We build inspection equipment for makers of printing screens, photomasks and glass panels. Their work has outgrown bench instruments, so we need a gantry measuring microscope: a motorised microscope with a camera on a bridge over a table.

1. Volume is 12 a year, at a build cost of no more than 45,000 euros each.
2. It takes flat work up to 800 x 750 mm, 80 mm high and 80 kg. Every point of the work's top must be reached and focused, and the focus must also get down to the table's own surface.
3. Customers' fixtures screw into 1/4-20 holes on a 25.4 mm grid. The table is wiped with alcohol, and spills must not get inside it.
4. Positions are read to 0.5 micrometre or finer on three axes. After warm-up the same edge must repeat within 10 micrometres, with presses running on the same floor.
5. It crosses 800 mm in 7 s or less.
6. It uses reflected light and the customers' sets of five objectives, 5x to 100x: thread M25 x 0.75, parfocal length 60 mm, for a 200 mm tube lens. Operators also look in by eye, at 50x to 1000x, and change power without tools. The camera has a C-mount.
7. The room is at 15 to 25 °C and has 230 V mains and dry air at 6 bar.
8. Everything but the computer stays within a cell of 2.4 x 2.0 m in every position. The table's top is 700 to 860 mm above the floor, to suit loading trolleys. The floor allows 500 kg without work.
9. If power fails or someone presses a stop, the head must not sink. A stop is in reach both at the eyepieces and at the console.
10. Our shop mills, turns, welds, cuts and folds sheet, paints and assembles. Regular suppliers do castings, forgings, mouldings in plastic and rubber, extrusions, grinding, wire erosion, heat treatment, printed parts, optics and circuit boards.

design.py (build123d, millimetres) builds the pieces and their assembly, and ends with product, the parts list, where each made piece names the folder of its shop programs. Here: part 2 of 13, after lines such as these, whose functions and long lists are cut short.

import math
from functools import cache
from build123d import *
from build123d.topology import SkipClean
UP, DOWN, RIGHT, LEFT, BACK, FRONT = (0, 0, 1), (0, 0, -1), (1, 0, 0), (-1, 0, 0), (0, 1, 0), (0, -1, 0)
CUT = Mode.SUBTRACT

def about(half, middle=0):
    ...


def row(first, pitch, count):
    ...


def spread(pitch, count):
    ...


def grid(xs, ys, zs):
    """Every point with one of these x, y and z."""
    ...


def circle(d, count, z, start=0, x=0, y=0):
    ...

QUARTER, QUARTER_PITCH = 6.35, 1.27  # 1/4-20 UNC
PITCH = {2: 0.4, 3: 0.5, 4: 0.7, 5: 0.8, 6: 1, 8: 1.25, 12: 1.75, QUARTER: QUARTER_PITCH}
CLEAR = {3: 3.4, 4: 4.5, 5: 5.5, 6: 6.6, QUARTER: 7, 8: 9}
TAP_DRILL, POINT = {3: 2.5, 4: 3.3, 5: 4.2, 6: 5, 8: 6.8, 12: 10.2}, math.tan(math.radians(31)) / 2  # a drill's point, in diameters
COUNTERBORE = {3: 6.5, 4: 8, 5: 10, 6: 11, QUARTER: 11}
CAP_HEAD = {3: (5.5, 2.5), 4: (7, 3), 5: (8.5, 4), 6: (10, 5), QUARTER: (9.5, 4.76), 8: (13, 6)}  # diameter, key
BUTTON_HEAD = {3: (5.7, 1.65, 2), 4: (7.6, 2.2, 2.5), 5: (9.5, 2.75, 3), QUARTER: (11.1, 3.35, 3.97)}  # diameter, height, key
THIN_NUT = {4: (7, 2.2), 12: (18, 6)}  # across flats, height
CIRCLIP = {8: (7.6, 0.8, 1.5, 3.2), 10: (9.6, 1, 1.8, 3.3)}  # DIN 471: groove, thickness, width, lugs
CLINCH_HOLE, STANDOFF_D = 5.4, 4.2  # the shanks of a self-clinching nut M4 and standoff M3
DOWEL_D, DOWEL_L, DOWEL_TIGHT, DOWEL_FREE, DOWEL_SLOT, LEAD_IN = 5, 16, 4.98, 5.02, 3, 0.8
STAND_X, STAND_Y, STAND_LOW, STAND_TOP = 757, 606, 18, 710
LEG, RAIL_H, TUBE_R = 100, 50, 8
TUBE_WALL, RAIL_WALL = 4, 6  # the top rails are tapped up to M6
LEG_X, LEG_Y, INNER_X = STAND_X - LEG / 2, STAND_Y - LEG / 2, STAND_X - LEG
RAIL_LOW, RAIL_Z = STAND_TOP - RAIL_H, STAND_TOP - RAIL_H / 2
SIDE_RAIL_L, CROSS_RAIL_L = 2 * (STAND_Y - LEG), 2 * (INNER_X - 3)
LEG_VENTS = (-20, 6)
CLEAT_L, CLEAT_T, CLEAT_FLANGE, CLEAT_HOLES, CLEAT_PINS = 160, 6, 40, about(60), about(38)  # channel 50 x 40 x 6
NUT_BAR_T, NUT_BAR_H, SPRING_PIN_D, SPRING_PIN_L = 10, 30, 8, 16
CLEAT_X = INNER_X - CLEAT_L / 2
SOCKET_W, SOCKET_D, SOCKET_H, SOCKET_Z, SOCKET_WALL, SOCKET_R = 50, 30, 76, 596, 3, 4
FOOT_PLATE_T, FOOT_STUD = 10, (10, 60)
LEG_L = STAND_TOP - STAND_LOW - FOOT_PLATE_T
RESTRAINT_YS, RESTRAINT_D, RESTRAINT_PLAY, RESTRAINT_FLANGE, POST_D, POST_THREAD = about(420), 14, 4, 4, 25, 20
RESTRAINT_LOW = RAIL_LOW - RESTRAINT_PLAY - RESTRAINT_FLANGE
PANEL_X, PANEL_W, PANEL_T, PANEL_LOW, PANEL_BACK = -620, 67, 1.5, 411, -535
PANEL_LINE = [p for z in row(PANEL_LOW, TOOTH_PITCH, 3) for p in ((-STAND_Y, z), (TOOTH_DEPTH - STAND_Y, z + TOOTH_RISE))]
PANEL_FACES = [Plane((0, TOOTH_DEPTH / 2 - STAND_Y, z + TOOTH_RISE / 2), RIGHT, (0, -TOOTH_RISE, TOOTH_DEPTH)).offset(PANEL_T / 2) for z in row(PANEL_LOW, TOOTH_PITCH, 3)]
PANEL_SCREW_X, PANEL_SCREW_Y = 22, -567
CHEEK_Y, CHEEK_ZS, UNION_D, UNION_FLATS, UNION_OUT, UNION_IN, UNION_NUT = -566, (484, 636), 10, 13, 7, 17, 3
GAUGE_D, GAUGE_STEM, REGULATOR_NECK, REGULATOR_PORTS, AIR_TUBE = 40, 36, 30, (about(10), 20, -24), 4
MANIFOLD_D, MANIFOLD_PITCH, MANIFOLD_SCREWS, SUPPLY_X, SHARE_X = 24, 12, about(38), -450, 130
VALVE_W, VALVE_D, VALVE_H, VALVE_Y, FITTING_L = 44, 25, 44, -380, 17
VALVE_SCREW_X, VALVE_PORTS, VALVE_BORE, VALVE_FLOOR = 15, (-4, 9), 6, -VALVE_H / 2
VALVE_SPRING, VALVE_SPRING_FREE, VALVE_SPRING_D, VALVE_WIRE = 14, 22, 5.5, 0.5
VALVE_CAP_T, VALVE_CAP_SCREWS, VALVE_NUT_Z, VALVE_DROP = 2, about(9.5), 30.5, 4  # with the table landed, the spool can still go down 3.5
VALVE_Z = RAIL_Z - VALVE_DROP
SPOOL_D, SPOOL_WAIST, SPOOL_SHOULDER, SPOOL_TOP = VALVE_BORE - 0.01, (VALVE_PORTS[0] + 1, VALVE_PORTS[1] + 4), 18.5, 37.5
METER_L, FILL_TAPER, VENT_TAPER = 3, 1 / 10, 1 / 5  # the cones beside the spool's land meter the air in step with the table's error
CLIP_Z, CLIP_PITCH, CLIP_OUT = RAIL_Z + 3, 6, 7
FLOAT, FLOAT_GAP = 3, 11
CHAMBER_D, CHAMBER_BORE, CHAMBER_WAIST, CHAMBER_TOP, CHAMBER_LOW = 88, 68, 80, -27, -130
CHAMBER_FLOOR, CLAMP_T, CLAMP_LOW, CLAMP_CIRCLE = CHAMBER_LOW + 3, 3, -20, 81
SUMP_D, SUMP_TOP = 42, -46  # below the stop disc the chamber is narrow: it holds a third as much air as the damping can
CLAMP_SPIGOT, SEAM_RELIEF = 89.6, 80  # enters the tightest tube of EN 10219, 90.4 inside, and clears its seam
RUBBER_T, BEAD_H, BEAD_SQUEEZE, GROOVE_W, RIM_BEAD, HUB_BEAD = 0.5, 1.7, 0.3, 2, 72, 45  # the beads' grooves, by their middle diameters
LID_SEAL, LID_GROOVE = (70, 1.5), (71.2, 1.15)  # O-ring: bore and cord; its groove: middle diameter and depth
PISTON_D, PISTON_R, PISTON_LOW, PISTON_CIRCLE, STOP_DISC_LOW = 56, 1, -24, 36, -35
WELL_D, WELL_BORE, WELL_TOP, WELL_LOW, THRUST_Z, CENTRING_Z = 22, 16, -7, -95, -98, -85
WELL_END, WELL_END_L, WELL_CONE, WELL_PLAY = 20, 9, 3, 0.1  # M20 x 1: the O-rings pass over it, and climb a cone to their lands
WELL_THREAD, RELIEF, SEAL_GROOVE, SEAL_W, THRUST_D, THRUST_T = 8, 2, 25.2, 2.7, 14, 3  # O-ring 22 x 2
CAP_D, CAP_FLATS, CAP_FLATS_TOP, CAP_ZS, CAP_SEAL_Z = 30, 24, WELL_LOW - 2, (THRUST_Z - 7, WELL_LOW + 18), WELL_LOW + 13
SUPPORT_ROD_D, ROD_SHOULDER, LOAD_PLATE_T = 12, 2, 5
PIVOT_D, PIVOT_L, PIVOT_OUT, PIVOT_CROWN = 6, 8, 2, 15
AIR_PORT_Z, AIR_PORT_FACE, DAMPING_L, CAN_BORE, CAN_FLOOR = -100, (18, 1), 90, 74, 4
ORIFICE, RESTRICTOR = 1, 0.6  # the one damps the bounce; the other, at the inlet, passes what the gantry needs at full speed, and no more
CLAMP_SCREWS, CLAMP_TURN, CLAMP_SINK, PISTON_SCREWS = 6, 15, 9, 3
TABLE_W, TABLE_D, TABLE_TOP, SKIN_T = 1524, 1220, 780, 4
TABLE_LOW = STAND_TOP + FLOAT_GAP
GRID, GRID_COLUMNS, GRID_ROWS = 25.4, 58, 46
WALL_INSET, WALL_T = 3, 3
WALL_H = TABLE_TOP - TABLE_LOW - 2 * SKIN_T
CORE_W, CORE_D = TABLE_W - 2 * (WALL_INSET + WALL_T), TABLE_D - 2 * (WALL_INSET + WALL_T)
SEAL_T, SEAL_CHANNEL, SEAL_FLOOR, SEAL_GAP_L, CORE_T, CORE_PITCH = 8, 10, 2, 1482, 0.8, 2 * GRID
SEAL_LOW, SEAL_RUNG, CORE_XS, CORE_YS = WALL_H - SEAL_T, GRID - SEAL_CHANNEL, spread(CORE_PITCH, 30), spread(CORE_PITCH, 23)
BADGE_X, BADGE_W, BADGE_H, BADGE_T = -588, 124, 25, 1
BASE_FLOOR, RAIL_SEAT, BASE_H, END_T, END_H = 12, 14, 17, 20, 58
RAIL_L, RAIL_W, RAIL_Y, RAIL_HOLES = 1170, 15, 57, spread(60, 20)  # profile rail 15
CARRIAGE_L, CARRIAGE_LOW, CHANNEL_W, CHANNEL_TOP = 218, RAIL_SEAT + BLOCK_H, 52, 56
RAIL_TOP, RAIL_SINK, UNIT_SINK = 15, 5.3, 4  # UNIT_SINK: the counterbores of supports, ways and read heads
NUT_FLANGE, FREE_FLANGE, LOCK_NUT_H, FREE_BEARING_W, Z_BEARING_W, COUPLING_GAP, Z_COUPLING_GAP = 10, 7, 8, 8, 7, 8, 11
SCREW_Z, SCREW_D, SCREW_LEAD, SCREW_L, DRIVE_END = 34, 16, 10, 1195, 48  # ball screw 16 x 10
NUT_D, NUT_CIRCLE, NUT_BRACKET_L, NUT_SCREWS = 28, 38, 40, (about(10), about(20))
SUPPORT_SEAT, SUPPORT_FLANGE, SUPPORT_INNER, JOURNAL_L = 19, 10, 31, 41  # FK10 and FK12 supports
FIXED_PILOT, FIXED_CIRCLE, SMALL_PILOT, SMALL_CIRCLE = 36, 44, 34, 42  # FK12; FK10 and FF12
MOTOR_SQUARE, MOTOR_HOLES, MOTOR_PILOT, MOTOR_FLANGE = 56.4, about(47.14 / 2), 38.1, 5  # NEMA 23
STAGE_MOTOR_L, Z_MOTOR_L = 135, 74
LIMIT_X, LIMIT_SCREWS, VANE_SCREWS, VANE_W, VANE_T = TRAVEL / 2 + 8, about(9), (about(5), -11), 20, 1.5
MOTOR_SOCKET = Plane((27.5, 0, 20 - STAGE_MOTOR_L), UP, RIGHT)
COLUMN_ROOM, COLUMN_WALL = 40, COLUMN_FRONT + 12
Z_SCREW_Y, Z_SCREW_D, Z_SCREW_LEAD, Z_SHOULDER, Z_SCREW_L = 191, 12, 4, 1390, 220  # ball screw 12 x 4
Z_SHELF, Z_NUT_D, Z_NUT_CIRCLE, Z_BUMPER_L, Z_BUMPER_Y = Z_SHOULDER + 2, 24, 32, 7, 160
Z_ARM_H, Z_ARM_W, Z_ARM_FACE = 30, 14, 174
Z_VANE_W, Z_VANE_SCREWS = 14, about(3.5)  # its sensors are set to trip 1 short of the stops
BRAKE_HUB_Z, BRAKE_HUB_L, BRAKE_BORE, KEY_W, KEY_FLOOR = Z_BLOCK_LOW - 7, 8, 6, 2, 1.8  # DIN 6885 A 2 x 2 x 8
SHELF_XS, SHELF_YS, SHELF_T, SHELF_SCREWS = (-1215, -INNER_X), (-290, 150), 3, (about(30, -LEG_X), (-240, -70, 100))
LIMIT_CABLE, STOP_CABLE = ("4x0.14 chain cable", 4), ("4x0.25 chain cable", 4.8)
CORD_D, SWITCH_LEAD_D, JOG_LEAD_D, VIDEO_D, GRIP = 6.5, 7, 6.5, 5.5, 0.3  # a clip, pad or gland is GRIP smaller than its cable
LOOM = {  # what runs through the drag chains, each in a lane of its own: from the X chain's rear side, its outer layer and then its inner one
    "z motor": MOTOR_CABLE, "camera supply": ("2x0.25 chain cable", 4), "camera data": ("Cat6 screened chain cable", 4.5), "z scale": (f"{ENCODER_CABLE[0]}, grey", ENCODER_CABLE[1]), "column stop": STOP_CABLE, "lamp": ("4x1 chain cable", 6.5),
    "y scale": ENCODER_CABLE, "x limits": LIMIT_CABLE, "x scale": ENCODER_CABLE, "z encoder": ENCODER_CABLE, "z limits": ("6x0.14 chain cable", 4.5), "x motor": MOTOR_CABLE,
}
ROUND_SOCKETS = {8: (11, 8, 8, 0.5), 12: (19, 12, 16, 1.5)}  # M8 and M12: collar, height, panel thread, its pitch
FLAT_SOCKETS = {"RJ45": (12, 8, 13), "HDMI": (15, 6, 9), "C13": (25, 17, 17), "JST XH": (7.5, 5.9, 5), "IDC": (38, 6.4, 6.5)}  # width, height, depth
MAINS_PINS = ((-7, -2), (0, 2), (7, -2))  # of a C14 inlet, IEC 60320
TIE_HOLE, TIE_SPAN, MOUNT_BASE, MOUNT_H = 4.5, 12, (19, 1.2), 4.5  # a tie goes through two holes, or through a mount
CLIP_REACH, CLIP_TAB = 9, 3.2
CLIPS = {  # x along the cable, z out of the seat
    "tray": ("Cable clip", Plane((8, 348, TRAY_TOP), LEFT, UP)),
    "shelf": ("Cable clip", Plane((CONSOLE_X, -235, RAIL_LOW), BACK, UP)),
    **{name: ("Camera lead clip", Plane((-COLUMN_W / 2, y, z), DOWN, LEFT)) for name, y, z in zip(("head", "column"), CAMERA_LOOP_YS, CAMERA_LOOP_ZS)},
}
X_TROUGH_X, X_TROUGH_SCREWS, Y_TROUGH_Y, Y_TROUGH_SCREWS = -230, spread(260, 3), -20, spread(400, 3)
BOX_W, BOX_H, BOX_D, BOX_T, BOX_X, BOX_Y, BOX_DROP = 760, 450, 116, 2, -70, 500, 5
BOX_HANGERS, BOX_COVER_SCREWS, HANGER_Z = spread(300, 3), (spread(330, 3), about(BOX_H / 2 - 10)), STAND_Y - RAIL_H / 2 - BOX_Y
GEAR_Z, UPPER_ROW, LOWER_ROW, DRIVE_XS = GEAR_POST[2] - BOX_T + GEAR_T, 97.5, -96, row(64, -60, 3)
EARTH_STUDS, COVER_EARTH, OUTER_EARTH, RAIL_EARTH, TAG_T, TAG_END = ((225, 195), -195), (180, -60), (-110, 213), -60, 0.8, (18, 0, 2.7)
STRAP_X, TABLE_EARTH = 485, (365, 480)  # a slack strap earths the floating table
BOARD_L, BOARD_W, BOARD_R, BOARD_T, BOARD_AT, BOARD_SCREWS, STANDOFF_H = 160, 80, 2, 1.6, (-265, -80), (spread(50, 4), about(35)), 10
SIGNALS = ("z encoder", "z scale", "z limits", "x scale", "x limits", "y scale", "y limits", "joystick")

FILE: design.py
BOARD_SOCKETS, BOARD_TOP = dict(zip(SIGNALS, row(-70, 20, 8))), GEAR_Z + STANDOFF_H + BOARD_T
# In its floor: the inlet, the controller's network socket, glands for the power cables, and a split frame for the leads that keep their plugs
INLET, BOX_SOCKET = (Plane((x, -BOX_H / 2, 85), RIGHT, FRONT) for x in (300, -355))
INLET_DEPTH, INLET_TABS, TAB_L, ENTRY_Z = 26, {"L": 10, "N": 0, "PE": -10}, 8, 40
GLANDS = {  # piece, thread, place
    **{f"{axis} motor": ("Motor gland", 12, x - 4) for axis, x in zip("xyz", DRIVE_XS)},
    "lamp": ("Cable gland", 12, 135), "monitor": ("Cable gland", 12, 290), "main switch": ("Mains gland", 16, 335),
}
SPLIT_X, SPLIT_FRAME, SPLIT_ROOM, SPLIT_SCREWS = -235, (250, 36, 17), (220, 22), about(117)
SPLIT_PLANE, SPLIT_WAYS = Plane((SPLIT_X, -BOX_H / 2, ENTRY_Z), RIGHT, FRONT), dict(zip((*SIGNALS, "column stop", "shelf stop", "camera supply"), spread(20, 11)))
CABLE_DS = {**{name: d for name, (_, d) in LOOM.items()}, "y limits": LIMIT_CABLE[1], "joystick": JOG_LEAD_D, "shelf stop": STOP_CABLE[1]}


# ======== Features; each works on the part that is being built

def block(xs, ys, zs, mode=Mode.ADD):
    """A box between these limits."""
    with Locations((min(xs), min(ys), min(zs))):
        Box(*(abs(b - a) for a, b in (xs, ys, zs)), align=Align.MIN, mode=mode)


def bosses(d, length, places, way=UP, mode=Mode.ADD):
    with Locations(*[Plane(p, z_dir=way) for p in places]):
        Cylinder(d / 2, length, align=(Align.CENTER, Align.CENTER, Align.MIN), mode=mode)


def holes(d, depth, places, way=DOWN):
    bosses(d, depth, places, way, CUT)


def cones(mouth, tip, depth, places, way):
    with Locations(*[Plane(p, z_dir=way) for p in places]):
        Cone(mouth / 2, tip / 2, depth, align=(Align.CENTER, Align.CENTER, Align.MIN), mode=CUT)


def drillings(d, depth, places, way=DOWN):
    """Blind holes that end in the drill's point."""
    holes(d, depth, places, way)
    cones(d, 0, POINT * d, [Vector(p) + Vector(way) * depth for p in places], way)


def taps(size, depth, places, way=DOWN, past=3):
    """Blind tapped holes, drilled `past` pitches deeper than their thread."""
    drillings(TAP_DRILL[size], depth + past * PITCH[size], places, way)
    holes(size, depth, places, way)


def dowel_holes(d, places, way=DOWN, depth=DOWEL_L / 2 + 1):
    """Blind reamed holes."""
    drillings(round(d - 0.2, 1), depth + 1, places, way)
    holes(d, depth, places, way)


def seats(d, depth, places, way=DOWN):
    """Bores with a lead-in."""
    holes(d, depth, places, way)
    cones(d + 2 * LEAD_IN, d, LEAD_IN, places, way)


def counterbores(size, depth, sink, places, way=DOWN):
    """Clearance holes for cap screws whose heads bear `sink` under the face."""
    holes(CLEAR[size], depth, places, way)
    holes(COUNTERBORE[size], sink, places, way)


def pad(plane, us, vs, radius, amount, mode=Mode.ADD):
    """A rectangle with round corners, extruded from the plane."""
    with BuildSketch(plane) as outline:
        with Locations((sum(us) / 2, sum(vs) / 2)):
            RectangleRounded(us[1] - us[0], vs[1] - vs[0], radius)
    extrude(outline.sketch, amount, dir=plane.z_dir, mode=mode)


def pocket(plane, us, vs, radius, amount):
    pad(plane, us, vs, radius, amount, CUT)


def profile(plane, points, amount, radius=0, mode=Mode.ADD):
    with BuildSketch(plane) as outline:
        Polygon(*points, align=None)
        if radius:
            fillet(outline.vertices(), radius)
    extrude(outline.sketch, amount, dir=plane.z_dir, mode=mode)


def turned(points, mode=Mode.ADD):
    """A section of (radius, z) points, revolved about z."""
    with BuildSketch(Plane.XZ) as section:
        Polygon(*points, align=None)
    revolve(section.sketch, Axis.Z, mode=mode)


def ring(outside, bore, zs, mode=Mode.ADD):
    turned([(bore / 2, zs[0]), (outside / 2, zs[0]), (outside / 2, zs[1]), (bore / 2, zs[1])], mode)


def hexagon(flats, z, amount, mode=Mode.ADD):
    with BuildSketch(level(z)) as outline:
        RegularPolygon(flats / 2, 6, major_radius=False)
    extrude(outline.sketch, amount, mode=mode)


def box_tube(plane, width, height, length, wall=TUBE_WALL, radius=TUBE_R):
    pad(plane, about(width / 2), about(height / 2), radius, length)
    pocket(plane, about(width / 2 - wall), about(height / 2 - wall), radius - wall, length)


def folded(plane, line, t, width, bend=1):
    """Sheet of thickness t along a middle line, bent with an inside radius of `bend` thicknesses."""
    points = [Vector(p) for p in line]
    normals = [Vector(a.Y - b.Y, b.X - a.X).normalized() for a, b in zip(points, points[1:])]
    pairs = list(zip([normals[0], *normals], [*normals, normals[-1]]))
    left, right = ([p + (a + b) * (side * t / 2 / (1 + a.dot(b))) for p, (a, b) in zip(points, pairs)] for side in (1, -1))
    with BuildSketch(plane) as section:
        Polygon(*right, *left[::-1], align=None)
        for k, (a, b) in list(enumerate(pairs))[1:-1]:
            inner, outer = (left[k], right[k]) if a.cross(b).Z > 0 else (right[k], left[k])
            fillet(section.vertices().sort_by_distance(inner)[0], bend * t)
            fillet(section.vertices().sort_by_distance(outer)[0], (bend + 1) * t)
    extrude(section.sketch, width, dir=plane.z_dir)


def tie_holes(places, side, depth, way=DOWN):
    """A hole to each side of a cable, for its tie."""
    holes(TIE_HOLE, depth, [Vector(p) + Vector(side) * s for p in places for s in about(TIE_SPAN / 2)], way)


def clip_screw(name):
    return CLIPS[name][1].from_local_coords((0, CLIP_REACH, 0))


def round_socket(size, face, sunk=0):
    """The collar of an M8 or M12 socket to IEC 61076-2, standing on the face."""
    collar, height, *_ = ROUND_SOCKETS[size]
    bosses(collar, height + sunk, [face.offset(-sunk).origin], face.z_dir)
    holes(size, 0.75 * size + 1, [face.offset(height).origin], -face.z_dir)
    bosses(0.65 * size, 0.75 * size + 1, [face.offset(height - 1).origin], -face.z_dir)  # the contacts' carrier


def flat_socket(kind, mouth):
    width, height, depth = FLAT_SOCKETS[kind]
    pocket(mouth, about(width / 2), about(height / 2), 0.5, -depth)
    for x, y in MAINS_PINS * (kind == "C13"):
        pad(mouth.offset(-depth), about(1, x), about(2, y), 0.3, depth - 2)


def mirrored(half):
    """An outline from its right half."""
    return [*half, *[(-u, v) for u, v in half[::-1]]]


def level(z):
    """Sketch plane of x and y; extrudes up."""
    return Plane.XY.offset(z)


def across(x):
    """Sketch plane of y and z; extrudes to the right."""
    return Plane.YZ.offset(x)


def facing(y):
    """Sketch plane of x and z; extrudes to the front."""
    return Plane.XZ.offset(-y)


# ======== Standard parts

@cache
def make_cap_screw(d, length):
    head, key = CAP_HEAD[d]
    with BuildPart() as screw:
        turned([(0, -length), (0.38 * d, -length), (d / 2, 0.12 * d - length), (d / 2, 0), (head / 2, 0), (head / 2, 0.9 * d), (0.45 * head, d), (0, d)])
        hexagon(key, d, -0.55 * d, CUT)
    return screw.part


@cache
def make_button_screw(d, length):
    head, height, key = BUTTON_HEAD[d]
    with BuildPart() as screw:
        turned([(0, -length), (0.38 * d, -length), (d / 2, 0.12 * d - length), (d / 2, 0), (head / 2, 0), (head / 2, 0.15 * height), (0.45 * head, 0.4 * height), (0.22 * head, height), (0, height)])
        hexagon(key, height, -0.6 * height, CUT)
    return screw.part


@cache
def make_set_screw(d, length):
    with BuildPart() as screw:
        turned([(0, -length), (0.38 * d, -length), (d / 2, 0.12 * d - length), (d / 2, 0), (0, 0)])
        hexagon(d / 2, 0, -d / 2, CUT)
    return screw.part


@cache
def make_ring(outside, bore, height):
    """A washer, a bearing's ring, a lock nut or a coil spring, standing on z = 0."""
    with BuildPart() as piece:
        ring(outside, bore, (0, height))
    return piece.part


@cache
def make_dowel(d, length):
    with BuildPart() as pin:
        bosses(d, length, grid(0, 0, 0))
        chamfer(pin.edges().filter_by(GeomType.CIRCLE), d / 10)
    return pin.part


@cache
def make_clinch_nut():
    with BuildPart() as nut:
        turned([(2, -0.9), (CLINCH_HOLE / 2, -0.9), (CLINCH_HOLE / 2, 0), (3.95, 0), (3.95, 2), (2, 2)])
    return nut.part


@cache
def make_stiff_nut():  # DIN 985 M4
    with BuildPart() as nut:
        hexagon(7, 0, 3.5)
        bosses(6.8, 5, grid(0, 0, 0))
        holes(4, 5, grid(0, 0, 0), UP)
    return nut.part


@cache
def make_thin_nut(d):
    flats, height = THIN_NUT[d]
    with BuildPart() as nut:
        hexagon(flats, 0, height)
        turned([(d / 2, 0), (flats / 2, 0), (0.6 * flats, 0.2 * height), (0.6 * flats, 0.8 * height), (flats / 2, height), (d / 2, height)], Mode.INTERSECT)
    return nut.part


@cache
def make_circlip(d):
    groove, t, width, lug = CIRCLIP[d]
    r = groove / 2
    with BuildPart() as clip:
        with BuildSketch():
            with Locations((0, 0.2 * width)):
                Circle(r + 0.8 * width)
            Rectangle(0.84 * d, r + lug, align=(Align.CENTER, Align.MAX))
            Circle(r + lug, mode=Mode.INTERSECT)
            Circle(r, mode=CUT)
            Rectangle(0.24 * d, r + lug, align=(Align.CENTER, Align.MAX), mode=CUT)
        extrude(amount=t)
        holes(0.15 * d, t, grid(about(0.27 * d), -r - 0.4 * lug, t))
    return clip.part


@cache
def make_grease_nipple(d):
    size = d / 6
    section = [(1.2, -5.5), (3, -5.5), (3, 3), (2.4, 4.4), (2.4, 5.8), (3.25, 6.8), (3.25, 7.9), (1.6, 10.5), (1.2, 10.5)]
    with BuildPart() as nipple:
        turned([(r * size, z * size) for r, z in section])
        hexagon(d + 1, 0, 3 * size)
        holes(2.4 * size, 3 * size, grid(0, 0, 0), UP)
        bosses(2.4 * size, size, grid(0, 0, 9 * size))  # its check ball
    return nipple.part


@cache
def make_grommet(bore, hole, panel):
    r, lip = hole / 2, hole / 2 + 1.5
    with BuildPart() as grommet:
        turned([(bore / 2, -1.5), (lip, -1.5), (lip, 0), (r, 0), (r, panel), (lip, panel), (lip, panel + 1.5), (bore / 2, panel + 1.5)])
    return grommet.part


@cache
def make_ball(d):
    with BuildPart() as ball:
        Sphere(d / 2)
    return ball.part


@cache
def make_o_ring(bore, cord):
    with BuildPart() as seal:
        Torus((bore + cord) / 2, cord / 2)
    return seal.part


@cache
def make_slot_nut():
    with BuildPart() as nut:
        profile(across(-11), mirrored([(4.3, -6.4), (6.75, -4), (6.75, 0), (3.9, 0), (3.9, 1.2)]), 22)
        holes(6, 8, grid(0, 0, 1.2))
    return nut.part


@cache
def make_air_fitting(throat=2.5):
    with BuildPart() as fitting:
        turned([(0, -4), (2.5, -4), (2.5, 0), (4.8, 0), (4.8, FITTING_L - 2.5), (4, FITTING_L - 2.5), (4, FITTING_L), (0, FITTING_L)])
        hexagon(10, 0, 4)
        holes(AIR_TUBE, FITTING_L - 2, grid(0, 0, FITTING_L))
        holes(throat, 1, grid(0, 0, 2))
        holes(2.5, 5, grid(0, 0, 1))
    return fitting.part


@cache
def make_tube_clip():
    with BuildPart() as clip:
        pad(level(0), about(10), about(12), 2, 2)
        pad(across(-4), about(10), (1, CLIP_OUT + 2.5), 1, 8)
        holes(AIR_TUBE, 8, grid(-4, spread(CLIP_PITCH, 3), CLIP_OUT), RIGHT)
        with Locations(*grid(0, spread(CLIP_PITCH, 3), CLIP_OUT + 2)):
            Box(8, 3, 4, mode=CUT)
    return clip.part


# ======== Stand

@cache
def make_leg():
    with BuildPart() as leg:
        box_tube(level(-LEG_L), LEG, LEG, LEG_L)
        holes(4, TUBE_WALL, grid(LEG / 2, LEG_VENTS, -RAIL_H / 2), LEFT)
        holes(22, TUBE_WALL, grid(0, LEG / 2, AIR_PORT_Z), FRONT)  # for the isolator's fitting
    return leg.part


@cache
def make_foot_plate():  # caps the leg, and its weld is dressed flush
    with BuildPart() as plate:
        pad(level(0), about(LEG / 2), about(LEG / 2), TUBE_R, FOOT_PLATE_T)
        holes(12, FOOT_PLATE_T, grid(0, 0, FOOT_PLATE_T))
    return plate.part


@cache
def make_levelling_foot():
    low, top = FOOT_STUD
    with BuildPart() as foot:
        turned([(0, 0), (25, 0), (25, 3), (9, 7), (6, 7), (6, top), (0, top)])
        hexagon(17, 6, low - 6)
    return foot.part


def side_tube(wall):
    box_tube(facing(SIDE_RAIL_L / 2), LEG, RAIL_H, SIDE_RAIL_L, wall)
    holes(4, wall, grid(0, 0, -RAIL_H / 2), UP)  # weld vent


@cache
def make_floor_tie():
    with BuildPart() as tie:
        side_tube(TUBE_WALL)
    return tie.part


def top_rail():
    side_tube(RAIL_WALL)
    holes(RESTRAINT_D + 2 * RESTRAINT_PLAY, RAIL_H, grid(0, RESTRAINT_YS, RAIL_H / 2))


@cache
def make_right_side_rail():
    with BuildPart() as rail:
        top_rail()
        holes(5, RAIL_WALL, grid(-LEG / 2, about(VALVE_SCREW_X, VALVE_Y), 0), RIGHT)
    return rail.part


@cache
def make_left_side_rail():
    with BuildPart() as rail:
        top_rail()
        holes(5, RAIL_WALL, grid(LEG / 2, about(VALVE_SCREW_X, VALVE_Y), 0), LEFT)
        holes(6, RAIL_WALL, [(x + LEG_X, y, z) for x, y, z in grid(*SHELF_SCREWS, -RAIL_H / 2)], UP)
        holes(6, RAIL_WALL, [(-LEG / 2, Y_TROUGH_Y + y, 0) for y in Y_TROUGH_SCREWS], RIGHT)
    return rail.part


def cross_rail():
    """A square tube along x, bolted and pinned through its face at +y."""
    box_tube(across(-CROSS_RAIL_L / 2), RAIL_H, RAIL_H, CROSS_RAIL_L, RAIL_WALL)
    for size, places in ((CLEAR[8], CLEAT_HOLES), (SPRING_PIN_D, CLEAT_PINS)):
        holes(size, RAIL_WALL, [(x + d, RAIL_H / 2, 0) for x in about(CLEAT_X) for d in places], FRONT)


@cache
def make_front_rail():
    with BuildPart() as rail:
        cross_rail()
        holes(5, RAIL_WALL, grid(about(PANEL_SCREW_X, PANEL_X), PANEL_SCREW_Y + STAND_Y - RAIL_H / 2, -RAIL_H / 2), UP)
        holes(5, RAIL_WALL, grid(tuple(SUPPLY_X + x for x in MANIFOLD_SCREWS), RAIL_H / 2, 0), FRONT)
    return rail.part


@cache
def make_rear_rail():
    with BuildPart() as rail:
        cross_rail()
        holes(5, RAIL_WALL, grid((*about(VALVE_SCREW_X), *(x - SHARE_X for x in MANIFOLD_SCREWS)), RAIL_H / 2, 0), FRONT)
        holes(4, RAIL_WALL, grid((-RAIL_EARTH, -STRAP_X), RAIL_H / 2, 0), FRONT)
        holes(6, RAIL_WALL, [(x - BOX_X, 0, -RAIL_H / 2) for x in BOX_HANGERS], UP)
    return rail.part


@cache
def make_cleat():  # its flanges take the rail's moment across the leg's face to the corner
    with BuildPart() as cleat:
        block(about(CLEAT_L / 2), (0, CLEAT_FLANGE), about(RAIL_H / 2))
        block(about(CLEAT_L / 2), (CLEAT_T, CLEAT_FLANGE), about(RAIL_H / 2 - CLEAT_T), CUT)
        holes(CLEAR[8], CLEAT_T, grid(CLEAT_HOLES, 0, 0), BACK)
        holes(SPRING_PIN_D, CLEAT_T, grid(CLEAT_PINS, 0, 0), BACK)
    return cleat.part


@cache
def make_spring_pin():  # ISO 8752, as its holes squeeze it
    r, end = SPRING_PIN_D / 2 + 0.02, SPRING_PIN_L / 2
    with BuildPart() as pin:
        turned([(r - 1.5, -end), (r - 0.4, -end), (r, 2 - end), (r, end - 2), (r - 0.4, end), (r - 1.5, end)])
        block(about(0.3), (0, r), about(end), CUT)
    return pin.part


@cache
def make_nut_bar():
    with BuildPart() as bar:
        block(about(CROSS_RAIL_L / 2 - CLEAT_X), (-NUT_BAR_T, 0), about(NUT_BAR_H / 2))
        holes(8, NUT_BAR_T, grid(CLEAT_HOLES, 0, 0), FRONT)
        holes(CLEAR[8], NUT_BAR_T, grid(CLEAT_PINS, 0, 0), FRONT)
    return bar.part


@cache
def make_rest_socket():
    with BuildPart() as socket:
        box_tube(level(-SOCKET_H / 2), SOCKET_W, SOCKET_D, SOCKET_H, SOCKET_WALL, SOCKET_R)
        holes(6, SOCKET_WALL, grid(0, -SOCKET_D / 2, 0), BACK)
    return socket.part


@cache
def make_restraint_sleeve():  # hangs free through the side rail; packed tight, it locks the table for shipping
    r, bore, flange = RESTRAINT_D / 2, CLEAR[8] / 2, RESTRAINT_FLANGE
    with BuildPart() as sleeve:
        turned([(bore, 0), (14.5, 0), (15, 0.5), (15, flange), (r, flange), (r, TABLE_LOW - RESTRAINT_LOW), (bore, TABLE_LOW - RESTRAINT_LOW)])
    return sleeve.part


# ======== Air panel and valves

@cache
def make_air_panel():
    top = RAIL_LOW - PANEL_T / 2
    with BuildPart() as panel:
        folded(across(-PANEL_W / 2), [*PANEL_LINE, (-STAND_Y, top), (RAIL_H - STAND_Y, top)], PANEL_T, PANEL_W)
        for face, d in zip(PANEL_FACES, (GAUGE_D, GAUGE_D, REGULATOR_NECK)):
            holes(d + 0.5, 2 * PANEL_T, [face.offset(0.5).origin], -face.z_dir)
        holes(CLEAR[5], PANEL_T, grid(about(PANEL_SCREW_X), PANEL_SCREW_Y, RAIL_LOW))
    return panel.part


@cache
def make_panel_cheek():
    with BuildPart() as cheek:
        edge = [(y - 1, z) for y, z in PANEL_LINE]
        profile(across(-PANEL_T / 2), [*edge, (-STAND_Y, RAIL_LOW - 0.5), (PANEL_BACK, RAIL_LOW - 0.5), (PANEL_BACK, PANEL_LOW)], PANEL_T)
        holes(UNION_D + 0.3, PANEL_T, grid(PANEL_T / 2, CHEEK_Y, CHEEK_ZS), LEFT)
    return cheek.part


@cache
def make_air_inlet():  # a bulkhead union; the shop's air line is pushed into it
    with BuildPart() as union:
        ring(UNION_D, 2.5, (-UNION_IN, UNION_OUT))
        add(make_air_inlet_nut())
        for z, way in ((UNION_OUT, DOWN), (-UNION_IN, UP)):
            holes(AIR_TUBE, (UNION_IN + UNION_OUT) / 2 - 1, grid(0, 0, z), way)
    return union.part


@cache
def make_air_inlet_nut():
    with BuildPart() as nut:
        hexagon(UNION_FLATS, 0, UNION_NUT)
        holes(UNION_D, UNION_NUT, grid(0, 0, 0), UP)
    return nut.part


@cache
def make_gauge_case():
    with BuildPart() as case:
        turned([(0, 1), (17, 1), (17, 5), (21, 5), (23, 3), (23, 0), (GAUGE_D / 2, 0), (GAUGE_D / 2, -22), (6, -22), (6, -GAUGE_STEM), (AIR_TUBE / 2, -GAUGE_STEM), (AIR_TUBE / 2, -24), (0, -24)])
        bosses(4, 3, grid(0, 0, 1))
        profile(level(3), [(3, -5), (5, -3), (-9, 10)], 0.5)  # pointer
    return case.part


@cache
def make_gauge_dial():
    with BuildPart() as dial:
        ring(34, 4, (1, 2))
        with Locations((0, 0, 2)), PolarLocations(14, 11, -45, 270, endpoint=True):
            Box(3.5, 0.6, 0.6, mode=CUT)
    return dial.part


@cache
def make_regulator_body():  # for dry air: its bowl lies aslant, and catches dust only
    with BuildPart() as body:
        pad(level(-PANEL_T), about(20), about(20), 4, -36)
        turned([(0, -112), (3, -112), (4, -102), (12, -98), (17, -88), (17, -30), (REGULATOR_NECK / 2, -30), (REGULATOR_NECK / 2, 14), (6, 14), (6, 30), (0, 30)])
        holes(AIR_TUBE, 12, grid(*REGULATOR_PORTS), FRONT)  # push-in inlet and outlet
    return body.part

@cache
def make_regulator_knob():
    with BuildPart() as knob:
        turned([(6.05, 14.05), (14, 14.05), (14, 40), (12, 44), (0, 44), (0, 30.05), (6.05, 30.05)])
        holes(3, 20, circle(29, 12, 44))
    return knob.part


@cache
def make_valve_body():
    ports = grid(0, -VALVE_D / 2, VALVE_PORTS)
    with BuildPart() as body:
        block(about(VALVE_W / 2), about(VALVE_D / 2), about(VALVE_H / 2))
        seats(VALVE_BORE, VALVE_H, grid(0, 0, VALVE_H / 2))  # honed
        holes(CLEAR[5], VALVE_D, grid(about(VALVE_SCREW_X), -VALVE_D / 2, VALVE_DROP), BACK)
        taps(5, 5.5, ports, BACK)
        holes(1.5, VALVE_D / 2, ports, BACK)
        taps(3, 6, grid(VALVE_CAP_SCREWS, 0, VALVE_H / 2))
        taps(3, 6, grid(VALVE_CAP_SCREWS, 0, VALVE_FLOOR), UP)
    return body.part


@cache
def make_valve_cap():  # the upper one keeps the spool in; the lower one seats the spring and lets the air out
    with BuildPart() as cap:
        pad(level(0), about(15), about(8), 2, VALVE_CAP_T)
        holes(4.3, VALVE_CAP_T, grid(0, 0, 0), UP)
        holes(CLEAR[3], VALVE_CAP_T, grid(VALVE_CAP_SCREWS, 0, 0), UP)
    return cap.part


@cache
def make_valve_plunger():  # a spool, ground to suit its own honed bore: pushed down it fills the isolator, let up it vents it
    r, low, (land, waist), neck = SPOOL_D / 2, VALVE_FLOOR + VALVE_SPRING, SPOOL_WAIST, SPOOL_SHOULDER
    metering = [(r - VENT_TAPER * METER_L / 2, low), (r, low + METER_L), (r, land), (r - FILL_TAPER * METER_L / 2, land + METER_L)]
    with BuildPart() as plunger:
        turned([(0, low), *metering, (2, land + METER_L), (2, waist), (r, waist), (r, neck), (2, neck), (2, SPOOL_TOP - 0.5), (1.5, SPOOL_TOP), (0, SPOOL_TOP)])
    return plunger.part


@cache
def make_valve_pad():  # screwed up or down its spool, it sets the table's height
    low, top = VALVE_NUT_Z + THIN_NUT[4][1], TABLE_LOW - VALVE_Z
    with BuildPart() as button:
        turned([(2, low), (7.5, low), (7.5, top - 1), (6.5, top), (2, top)])
    return button.part


@cache
def make_manifold(ports):
    with BuildPart() as manifold:
        pad(facing(MANIFOLD_D), about(MANIFOLD_SCREWS[1] + 7), about(7), 3, MANIFOLD_D)
        holes(AIR_TUBE, 15, grid(spread(MANIFOLD_PITCH, ports), MANIFOLD_D, 0), FRONT)
        holes(3, MANIFOLD_PITCH * (ports - 1), grid(spread(MANIFOLD_PITCH, ports)[0], MANIFOLD_D - 13, 0), RIGHT)
        holes(CLEAR[5], MANIFOLD_D, grid(MANIFOLD_SCREWS, 0, 0), BACK)
    return manifold.part


# ======== Isolator

@cache
def make_load_chamber():
    r, waist, bore, spigot = CHAMBER_D / 2, CHAMBER_WAIST / 2, CHAMBER_BORE / 2, CAN_BORE / 2 - 0.1
    low, top = CHAMBER_LOW, CHAMBER_TOP
    with BuildPart() as chamber:
        turned([(0, low - 2), (spigot - 0.5, low - 2), (spigot, low - 1.5), (spigot, low), (waist, low), (waist, top - 23), (r, top - 18), (r, top), (bore + 0.5, top), (bore, top - 0.5), (bore, SUMP_TOP), (SUMP_D / 2, SUMP_TOP), (SUMP_D / 2, CHAMBER_FLOOR), (0, CHAMBER_FLOOR)])
        taps(4, 11, circle(CLAMP_CIRCLE, CLAMP_SCREWS, top, CLAMP_TURN))
        holes(ORIFICE, 5, grid(0, 0, CHAMBER_FLOOR))  # damps the bounce
        holes(*AIR_PORT_FACE, grid(0, waist, AIR_PORT_Z), FRONT)
        taps(5, 7, grid(0, waist, AIR_PORT_Z), FRONT)
        holes(2.5, waist - SUMP_D / 2 + 1, grid(0, waist, AIR_PORT_Z), FRONT)
    return chamber.part


@cache
def make_damping_can():
    r = CHAMBER_WAIST / 2
    with BuildPart() as can:
        turned([(0, -DAMPING_L), (r, -DAMPING_L), (r, 0), (CAN_BORE / 2, 0), (CAN_BORE / 2, CAN_FLOOR - DAMPING_L), (0, CAN_FLOOR - DAMPING_L)])
    return can.part


def face_groove(d, zs):
    ring(d + GROOVE_W, d - GROOVE_W, zs, CUT)


@cache
def make_chamber_lid():  # screwed metal to metal on both faces; its grooves hold the O-ring and the diaphragm's rim bead
    with BuildPart() as lid:
        ring(CHAMBER_D, PISTON_D + 3, (CHAMBER_TOP, CLAMP_LOW))
        holes(RIM_BEAD + GROOVE_W, RUBBER_T, grid(0, 0, CLAMP_LOW))
        face_groove(RIM_BEAD, (CLAMP_LOW - BEAD_H, CLAMP_LOW))
        face_groove(LID_GROOVE[0], (CHAMBER_TOP, CHAMBER_TOP + LID_GROOVE[1]))
        holes(CLEAR[4], CLAMP_LOW - CHAMBER_TOP, circle(CLAMP_CIRCLE, CLAMP_SCREWS, CLAMP_LOW, CLAMP_TURN))
    return lid.part


@cache
def make_clamp_ring():
    with BuildPart() as clamp:
        pad(level(0), about(LEG / 2 - 1), about(LEG / 2 - 1), TUBE_R, CLAMP_T)
        pad(level(0), about(CLAMP_SPIGOT / 2), about(CLAMP_SPIGOT / 2), 20, CLAMP_LOW)
        holes(SEAM_RELIEF, -CLAMP_LOW, circle(CLAMP_SPIGOT - 2.6 + SEAM_RELIEF, 4, 0))
        seats(CHAMBER_BORE, CLAMP_T - CLAMP_LOW, grid(0, 0, CLAMP_LOW), UP)
        counterbores(4, CLAMP_T - CLAMP_LOW, CLAMP_SINK, circle(CLAMP_CIRCLE, CLAMP_SCREWS, CLAMP_T, CLAMP_TURN))
    return clamp.part


@cache
def make_diaphragm():  # rolls between the piston and the clamp ring; its fabric takes the pressure, and its beads, at their free height, seal
    inner, outer, t, crown = PISTON_D / 2, CHAMBER_BORE / 2, RUBBER_T, CLAMP_LOW + 5
    bead = GROOVE_W - 0.4
    hub, rim = (HUB_BEAD - bead) / 2, (RIM_BEAD + bead) / 2
    with BuildPart() as diaphragm:
        with BuildSketch(Plane.XZ) as section:
            with BuildLine():
                Polyline((inner, crown), (inner, PISTON_LOW), (hub, PISTON_LOW), (hub, PISTON_LOW - t), (inner + t, PISTON_LOW - t), (inner + t, crown))
                ThreePointArc((inner + t, crown), ((inner + outer) / 2, crown + (outer - inner) / 2 - t), (outer - t, crown))
                Polyline((outer - t, crown), (outer - t, CLAMP_LOW - t), (rim, CLAMP_LOW - t), (rim, CLAMP_LOW), (outer, CLAMP_LOW), (outer, crown))
                ThreePointArc((outer, crown), ((inner + outer) / 2, crown + (outer - inner) / 2), (inner, crown))
            make_face()
            for corner, radius in (((inner, PISTON_LOW), PISTON_R), ((inner + t, PISTON_LOW - t), PISTON_R + t), ((outer, CLAMP_LOW), PISTON_R), ((outer - t, CLAMP_LOW - t), PISTON_R + t)):
                fillet(section.vertices().sort_by_distance(corner)[0], radius)
        revolve(axis=Axis.Z)
        for d, z in ((HUB_BEAD, PISTON_LOW), (RIM_BEAD, CLAMP_LOW)):
            ring(d + bead, d - bead, (z - BEAD_H - BEAD_SQUEEZE, z))
    return diaphragm.part


@cache
def make_piston():
    well, land, seal, low, top, mouth = WELL_END / 2, (WELL_D + WELL_PLAY) / 2, SEAL_GROOVE / 2, PISTON_LOW, -2, WELL_TOP - WELL_THREAD
    with BuildPart() as piston:
        ring(PISTON_D, WELL_BORE + 1, (low, top))
        fillet(piston.edges().filter_by(GeomType.CIRCLE).group_by(SortBy.RADIUS)[-1], PISTON_R)
        turned([(0, low), (seal, low), (seal, low + SEAL_W), (land, low + SEAL_W), (land, mouth), (well, mouth), (well, WELL_TOP - RELIEF), (well + 0.3, WELL_TOP - RELIEF), (well + 0.3, WELL_TOP), (0, WELL_TOP)], CUT)
        taps(4, 12, circle(PISTON_CIRCLE, PISTON_SCREWS, low), UP)
    return piston.part


@cache
def make_stop_disc():  # holds the diaphragm's inner bead, and meets the chamber's lid at the top of the float
    top, lip, shoulder, bore = PISTON_LOW, PISTON_LOW - RUBBER_T, CHAMBER_TOP - FLOAT, WELL_D / 2 + 0.25
    land = (HUB_BEAD - GROOVE_W) / 2
    with BuildPart() as disc:
        turned([(bore, STOP_DISC_LOW), (33, STOP_DISC_LOW), (33, shoulder), (25, shoulder), (25, lip), (land, lip), (land, top), (bore, top)])
        face_groove(HUB_BEAD, (top - BEAD_H, top))
        holes(CLEAR[4], top - STOP_DISC_LOW, circle(PISTON_CIRCLE, PISTON_SCREWS, top))
    return disc.part


@cache
def make_well_tube():
    end = [(WELL_BORE / 2, 0), (WELL_END / 2 - LEAD_IN, 0), (WELL_END / 2, LEAD_IN), (WELL_END / 2, WELL_END_L), (WELL_D / 2, WELL_END_L + WELL_CONE)]
    with BuildPart() as well:
        turned([(r, WELL_LOW + z) for r, z in end] + [(r, WELL_TOP - z) for r, z in end[::-1]])
    return well.part


@cache
def make_well_cap():
    (low, top), mouth = CAP_ZS, WELL_D + WELL_PLAY
    with BuildPart() as cap:
        bosses(CAP_D, top - low, grid(0, 0, low))
        holes(THRUST_D, top - THRUST_Z + THRUST_T, grid(0, 0, top))
        holes(WELL_END, top - WELL_LOW, grid(0, 0, top))
        seats(mouth, top - WELL_LOW - WELL_THREAD + 1, grid(0, 0, top))
        holes(WELL_END + 0.6, RELIEF, grid(0, 0, WELL_LOW), UP)
        holes(SEAL_GROOVE, SEAL_W, grid(0, 0, CAP_SEAL_Z), UP)
        for side in (-1, 1):
            block(about(CAP_D / 2), (side * CAP_FLATS / 2, side * CAP_D), (low, CAP_FLATS_TOP), CUT)
    return cap.part


@cache
def make_thrust_plate():  # hardened, pressed into the cap
    with BuildPart() as plate:
        bosses(THRUST_D + 0.04, THRUST_T, grid(0, 0, THRUST_Z), DOWN)
        chamfer(plate.edges().group_by(Axis.Z)[0], 0.5)
    return plate.part


@cache
def make_support_rod():
    r, low, top, (under, over) = SUPPORT_ROD_D / 2, THRUST_Z + PIVOT_OUT, FLOAT_GAP - 0.5, about(2.5, CENTRING_Z)
    stud = [(2.2, ROD_SHOULDER), (2.2, ROD_SHOULDER + RELIEF), (3, ROD_SHOULDER + RELIEF), (3, top - LEAD_IN), (3 - LEAD_IN, top), (0, top)]
    with BuildPart() as rod:
        turned([(0, low), (r - 1.5, low), (r, low + 3), (r, under), (4.5, under), (4.5, over), (r, over), (r, ROD_SHOULDER), *stud])
        holes(PIVOT_D - 0.03, PIVOT_L - PIVOT_OUT, grid(0, 0, low), UP)
    return rod.part


@cache
def make_foot_pivot():  # hardened; its crown rolls on the thrust plate
    r, land = PIVOT_D / 2, PIVOT_D / 2 - 0.5
    rise = PIVOT_CROWN - math.sqrt(PIVOT_CROWN ** 2 - land ** 2)
    with BuildPart() as pivot:
        with BuildSketch(Plane.XZ):
            with BuildLine():
                Polyline((land, rise), (r, rise + 0.5), (r, PIVOT_L - 0.5), (land, PIVOT_L), (0, PIVOT_L), (0, 0))
                TangentArc((0, 0), (land, rise), tangent=(1, 0))
            make_face()
        revolve(axis=Axis.Z)
    return pivot.part


@cache
def make_load_plate():  # lands on the clamp ring when the air is off
    with BuildPart() as plate:
        ring(78, 6, (FLOAT_GAP - LOAD_PLATE_T, FLOAT_GAP))
        ring(20, 6, (ROD_SHOULDER, FLOAT_GAP))
    return plate.part


# ======== Breadboard

@cache
def make_top_skin():
    with BuildPart() as band:
        block(about(TABLE_W / 2), about(GRID / 2), (0, SKIN_T))
        holes(QUARTER, SKIN_T, grid(spread(GRID, GRID_COLUMNS), 0, SKIN_T))
    with SkipClean(), BuildPart() as skin:  # one plate, with a face for each row of tapped holes
        with GridLocations(TABLE_W, GRID, 1, GRID_ROWS):
            add(band.part, clean=False)
        with BuildSketch() as margins:
            with GridLocations(TABLE_W, (TABLE_D + GRID * GRID_ROWS) / 2, 1, 2):
                Rectangle(TABLE_W, (TABLE_D - GRID * GRID_ROWS) / 2)
        extrude(margins.sketch, SKIN_T, clean=False)
    return skin.part


@cache
def make_bottom_skin():
    with BuildPart() as skin:
        block(about(TABLE_W / 2), about(TABLE_D / 2), (0, SKIN_T))
        holes(CLEAR[8], SKIN_T, grid(about(LEG_X), RESTRAINT_YS, SKIN_T))
        holes(4, SKIN_T, grid(*TABLE_EARTH, SKIN_T))
    return skin.part


@cache
def make_core_post():  # bonded into the core, it takes a restraint's screw
    with BuildPart() as post:
        bosses(POST_D, SEAL_LOW, grid(0, 0, 0))
        taps(8, POST_THREAD, grid(0, 0, 0), UP)
    return post.part


@cache
def make_long_wall():
    with BuildPart() as wall:
        block(about(CORE_W / 2 + WALL_T), about(WALL_T / 2), (0, WALL_H))
    return wall.part


@cache
def make_short_wall():
    with BuildPart() as wall:
        block(about(WALL_T / 2), about(CORE_D / 2), (0, WALL_H))
    return wall.part


@cache
def make_badge():
    with BuildPart() as badge:
        pad(level(0), about(BADGE_W / 2), about(BADGE_H / 2), 2, BADGE_T)
    return badge.part


@cache
def make_seal_sheet():  # a blind channel under each row of holes keeps spills from the core, which passes between them; it carries no load
    with BuildPart() as sheet:
        block(about(CORE_W / 2 - 1), about(spread(GRID, GRID_ROWS)[-1] + SEAL_RUNG / 2), (0, SEAL_T))
        for count, length, depth in ((GRID_ROWS, GRID * (GRID_COLUMNS - 1), SEAL_T - SEAL_FLOOR), (GRID_ROWS - 1, SEAL_GAP_L, SEAL_T)):
            with BuildSketch(level(SEAL_T)):
                with GridLocations(1, GRID, 1, count):
                    SlotCenterToCenter(length, SEAL_CHANNEL)
            extrude(amount=-depth, mode=CUT)
    return sheet.part


@cache
def make_long_core_strip():  # from skin to skin, slotted from above
    with BuildPart() as strip:
        block(about(CORE_W / 2 - 1), about(CORE_T / 2), (0, WALL_H))
        with Locations(*grid(CORE_XS, 0, WALL_H)):
            Box(CORE_T + 0.2, 2, WALL_H + 1, mode=CUT)
        with Locations(*grid(about(CORE_W / 2), 0, WALL_H)):
            Box(CORE_W - SEAL_GAP_L - 4, 2, 2 * SEAL_T + 2, mode=CUT)
    return strip.part


@cache
def make_short_core_strip():  # from skin to skin, slotted from below and notched round the seal's channels
    with BuildPart() as strip:
        block(about(CORE_T / 2), about(CORE_D / 2 - 1), (0, WALL_H))
        with Locations(*grid(0, CORE_YS, 0)):
            Box(2, CORE_T + 0.2, WALL_H + 1, mode=CUT)
        with Locations(*grid(0, spread(GRID, GRID_ROWS), WALL_H)):
            Box(2, SEAL_RUNG + 1, 2 * SEAL_T + 2, mode=CUT)
    return strip.part



def ball_screw(d, length, journal, drive, drive_l, tail, bearing_w):
    """Along z from the fixed bearing's shoulder; tail: (diameter, length) of each step at the far end."""
    groove, clip = CIRCLIP[tail[0][0]][:2]
    bosses(d, length, grid(0, 0, 0))
    bosses(journal, JOURNAL_L, grid(0, 0, 0), DOWN)
    for r, start, end in ((drive / 2, -JOURNAL_L, -JOURNAL_L - drive_l), *[(step_d / 2, length, length + step_l) for step_d, step_l in tail]):
        turned([(0, start), (r, start), (r, end - math.copysign(0.5, end)), (r - 0.5, end), (0, end)])
    turned([(groove / 2, length + bearing_w), (d, length + bearing_w), (d, length + bearing_w + clip + 0.1), (groove / 2, length + bearing_w + clip + 0.1)], CUT)


def ball_nut(d, body, length, flange, flats, bolt_circle):
    """The flange lies under z = 0, the body above."""
    bosses(flange, NUT_FLANGE, grid(0, 0, 0), DOWN)
    block(about(flange), about(flats / 2), (-NUT_FLANGE, 0), Mode.INTERSECT)
    bosses(body, length - NUT_FLANGE, grid(0, 0, 0))
    holes(d, length, grid(0, 0, -NUT_FLANGE), UP)
    holes(5.5 if d > 12 else 4.5, NUT_FLANGE, circle(bolt_circle, 4, 0, 45))
    holes(4, 7, grid(-bolt_circle / 2, 0, -NUT_FLANGE), UP)  # grease goes in here
    holes(2, bolt_circle / 2, grid(0, 0, -4.5), LEFT)


def fixed_support(bore, pilot, square):
    bosses(square + 10, SUPPORT_FLANGE, grid(0, 0, -SUPPORT_SEAT), DOWN)
    block(about(square / 2), about(square / 2), (-SUPPORT_INNER, 0), Mode.INTERSECT)
    bosses(pilot - 0.02, SUPPORT_SEAT - 2, grid(0, 0, -SUPPORT_SEAT))
    holes(1.4 * bore + 3.1, SUPPORT_INNER, grid(0, 0, 0))
    counterbores(4, SUPPORT_FLANGE, UNIT_SINK, circle(square, 4, -SUPPORT_SEAT - SUPPORT_FLANGE, 45), UP)


def stepper(length):
    """A round size 23 motor behind its square flange; the shaft points to +z."""
    pad(level(0), about(MOTOR_SQUARE / 2), about(MOTOR_SQUARE / 2), 4, -MOTOR_FLANGE)
    turned([(0, -length), (26.5, -length), (28, 1.5 - length), (28, 14 - length), (27.5, 14 - length), (27.5, -12), (28, -12), (28, 0), (MOTOR_PILOT / 2, 0), (MOTOR_PILOT / 2, 1.6), (0, 1.6)])
    holes(8.1, 21.7, grid(0, 0, 1.6))
    holes(5.1, MOTOR_FLANGE, grid(MOTOR_HOLES, MOTOR_HOLES, 0))


def coupling(d, length, hub, bore):
    """The motor's hub, bored 8, stands on z = 0."""
    waves = [(d / 2 - 1 - 2.5 * (k % 2 == 0), hub + k * (length - 2 * hub) / 8) for k in range(9)]
    turned([(4, 0), (d / 2, 0), (d / 2, hub), *waves, (d / 2, length - hub), (d / 2, length), (bore / 2, length), (bore / 2, length - hub), (7, length - hub), (7, hub), (4, hub)])
    for zs in ((0, hub - 1), (length + 1 - hub, length)):  # each hub is slit, and a screw draws it shut
        seat = grid(d / 2 - 5, -3, sum(zs) / 2)
        block((0, d / 2), about(0.5), zs, CUT)
        holes(COUNTERBORE[3], d / 2, seat, FRONT)
        add(Plane(seat[0], z_dir=FRONT) * make_cap_screw(3, 8))


@cache
def make_stage_screw():
    with BuildPart() as screw:
        ball_screw(SCREW_D, SCREW_L, 12, 10, DRIVE_END, [(10, 11)], FREE_BEARING_W)
    return screw.part


@cache
def make_stage_nut():
    with BuildPart() as nut:
        ball_nut(SCREW_D, NUT_D, 57, 48, 40, NUT_CIRCLE)
    return nut.part


@cache
def make_z_screw():
    with BuildPart() as screw:
        ball_screw(Z_SCREW_D, Z_SCREW_L, 10, 8, 15, [(8, 10), (BRAKE_BORE, 30)], Z_BEARING_W)
        add(Pos(0, 0, Z_SHOULDER - BRAKE_HUB_Z) * make_brake_key(), mode=CUT)
    return screw.part


@cache
def make_brake_key():
    with BuildPart() as key:
        with BuildSketch(across(KEY_FLOOR)):
            SlotOverall(BRAKE_HUB_L, KEY_W, rotation=90)
        extrude(amount=KEY_W)
    return key.part


@cache
def make_brake_rotor():
    with BuildPart() as rotor:
        ring(32, BRAKE_BORE, about(BRAKE_HUB_L / 2))
        block((0, BRAKE_BORE / 2 + 1), about(KEY_W / 2), about(BRAKE_HUB_L / 2), CUT)
    return rotor.part


@cache
def make_z_nut():
    with BuildPart() as nut:
        ball_nut(Z_SCREW_D, Z_NUT_D, 40, 40, 30, Z_NUT_CIRCLE)
    return nut.part


@cache
def make_fixed_support():
    with BuildPart() as housing:
        fixed_support(12, FIXED_PILOT, FIXED_CIRCLE)
    return housing.part


@cache
def make_z_support():
    with BuildPart() as housing:
        fixed_support(10, SMALL_PILOT, SMALL_CIRCLE)
    return housing.part


@cache
def make_support_rings(bore):
    with BuildPart() as rings:
        ring(1.4 * bore + 3, bore, (-SUPPORT_INNER, 0))
    return rings.part


@cache
def make_free_support():
    with BuildPart() as housing:
        bosses(52, FREE_FLANGE, grid(0, 0, 0))
        block(about(21), about(21), (0, FREE_FLANGE), Mode.INTERSECT)
        bosses(SMALL_PILOT - 0.02, 8, grid(0, 0, 0), DOWN)
        holes(26.1, 15, grid(0, 0, FREE_FLANGE))
        holes(CLEAR[4], FREE_FLANGE, circle(SMALL_CIRCLE, 4, FREE_FLANGE, 45))
    return housing.part


@cache
def make_free_support_bearing():
    with BuildPart() as bearing:
        ring(26, 10, about(FREE_BEARING_W / 2))
        chamfer(bearing.edges().filter_by(GeomType.CIRCLE).group_by(SortBy.RADIUS)[-1], 0.4)
        with Locations(*grid(0, 0, about(FREE_BEARING_W / 2))):  # the shields
            Torus(9, 1.28, mode=CUT)
    return bearing.part


@cache
def make_stage_motor():
    with BuildPart() as motor:
        stepper(STAGE_MOTOR_L)
        round_socket(12, MOTOR_SOCKET, sunk=2)
    return motor.part


@cache
def make_z_motor():
    with BuildPart() as motor:
        stepper(Z_MOTOR_L)
    return motor.part


@cache
def make_motor_shaft():
    with BuildPart() as shaft:
        bosses(8, 41, grid(0, 0, -20))
        block(about(4), (3.5, 4), (6, 21), CUT)
    return shaft.part


@cache
def make_stage_coupling():
    with BuildPart() as piece:
        coupling(32, 40, 13, 10)
    return piece.part


@cache
def make_z_coupling():
    with BuildPart() as piece:
        coupling(25, 32, 11, 8)
    return piece.part


@cache
def make_bumper(d, length):
    with BuildPart() as bumper:
        turned([(0, -8), (2, -8), (2, 0), (d / 2, 0), (d / 2, length - 1), (d / 2 - 1, length), (0, length)])
    return bumper.part


@cache
def make_limit_sensor():
    with BuildPart() as sensor:
        block(about(13), about(6), (0, 3))
        block(about(4), about(6), (3, 14))
        block(about(4), about(2), (5, 14), CUT)
        with BuildSketch():  # its oblong holes set the point at which it trips
            with Locations(*grid(LIMIT_SCREWS, 0, 0)):
                SlotCenterToCenter(2, CLEAR[3])
        extrude(amount=3, mode=CUT)
    return sensor.part


def vane(reach, width, screws):
    folded(across(-width / 2), [(-16, -VANE_T / 2), (0, -VANE_T / 2), (0, -reach)], VANE_T, width)
    holes(CLEAR[3], VANE_T, grid(screws, VANE_SCREWS[1], 0))


@cache
def make_stage_vane():
    with BuildPart() as piece:
        vane(CARRIAGE_LOW - BASE_FLOOR - 7, VANE_W, VANE_SCREWS[0])
    return piece.part


@cache
def make_z_vane():
    with BuildPart() as piece:
        vane(Z_ARM_FACE - COLUMN_WALL - 7, Z_VANE_W, Z_VANE_SCREWS)
    return piece.part


# ======== Long stage

def rail_section(play):
    w, waist = RAIL_W / 2 + play, 5.5 + play
    return mirrored([(w, 0), (w, 6.8), (waist, 8.7), (waist, 10.2), (w, 12), (w, 14.2 + play), (w - 0.8, 15 + play)])


@cache
def make_guide_rail():
    with BuildPart() as rail:
        profile(across(-RAIL_L / 2), rail_section(0), RAIL_L)
        holes(CLEAR[4], RAIL_TOP, grid(RAIL_HOLES, 0, RAIL_TOP))
        holes(7.5, RAIL_SINK, grid(RAIL_HOLES, 0, RAIL_TOP))
    return rail.part
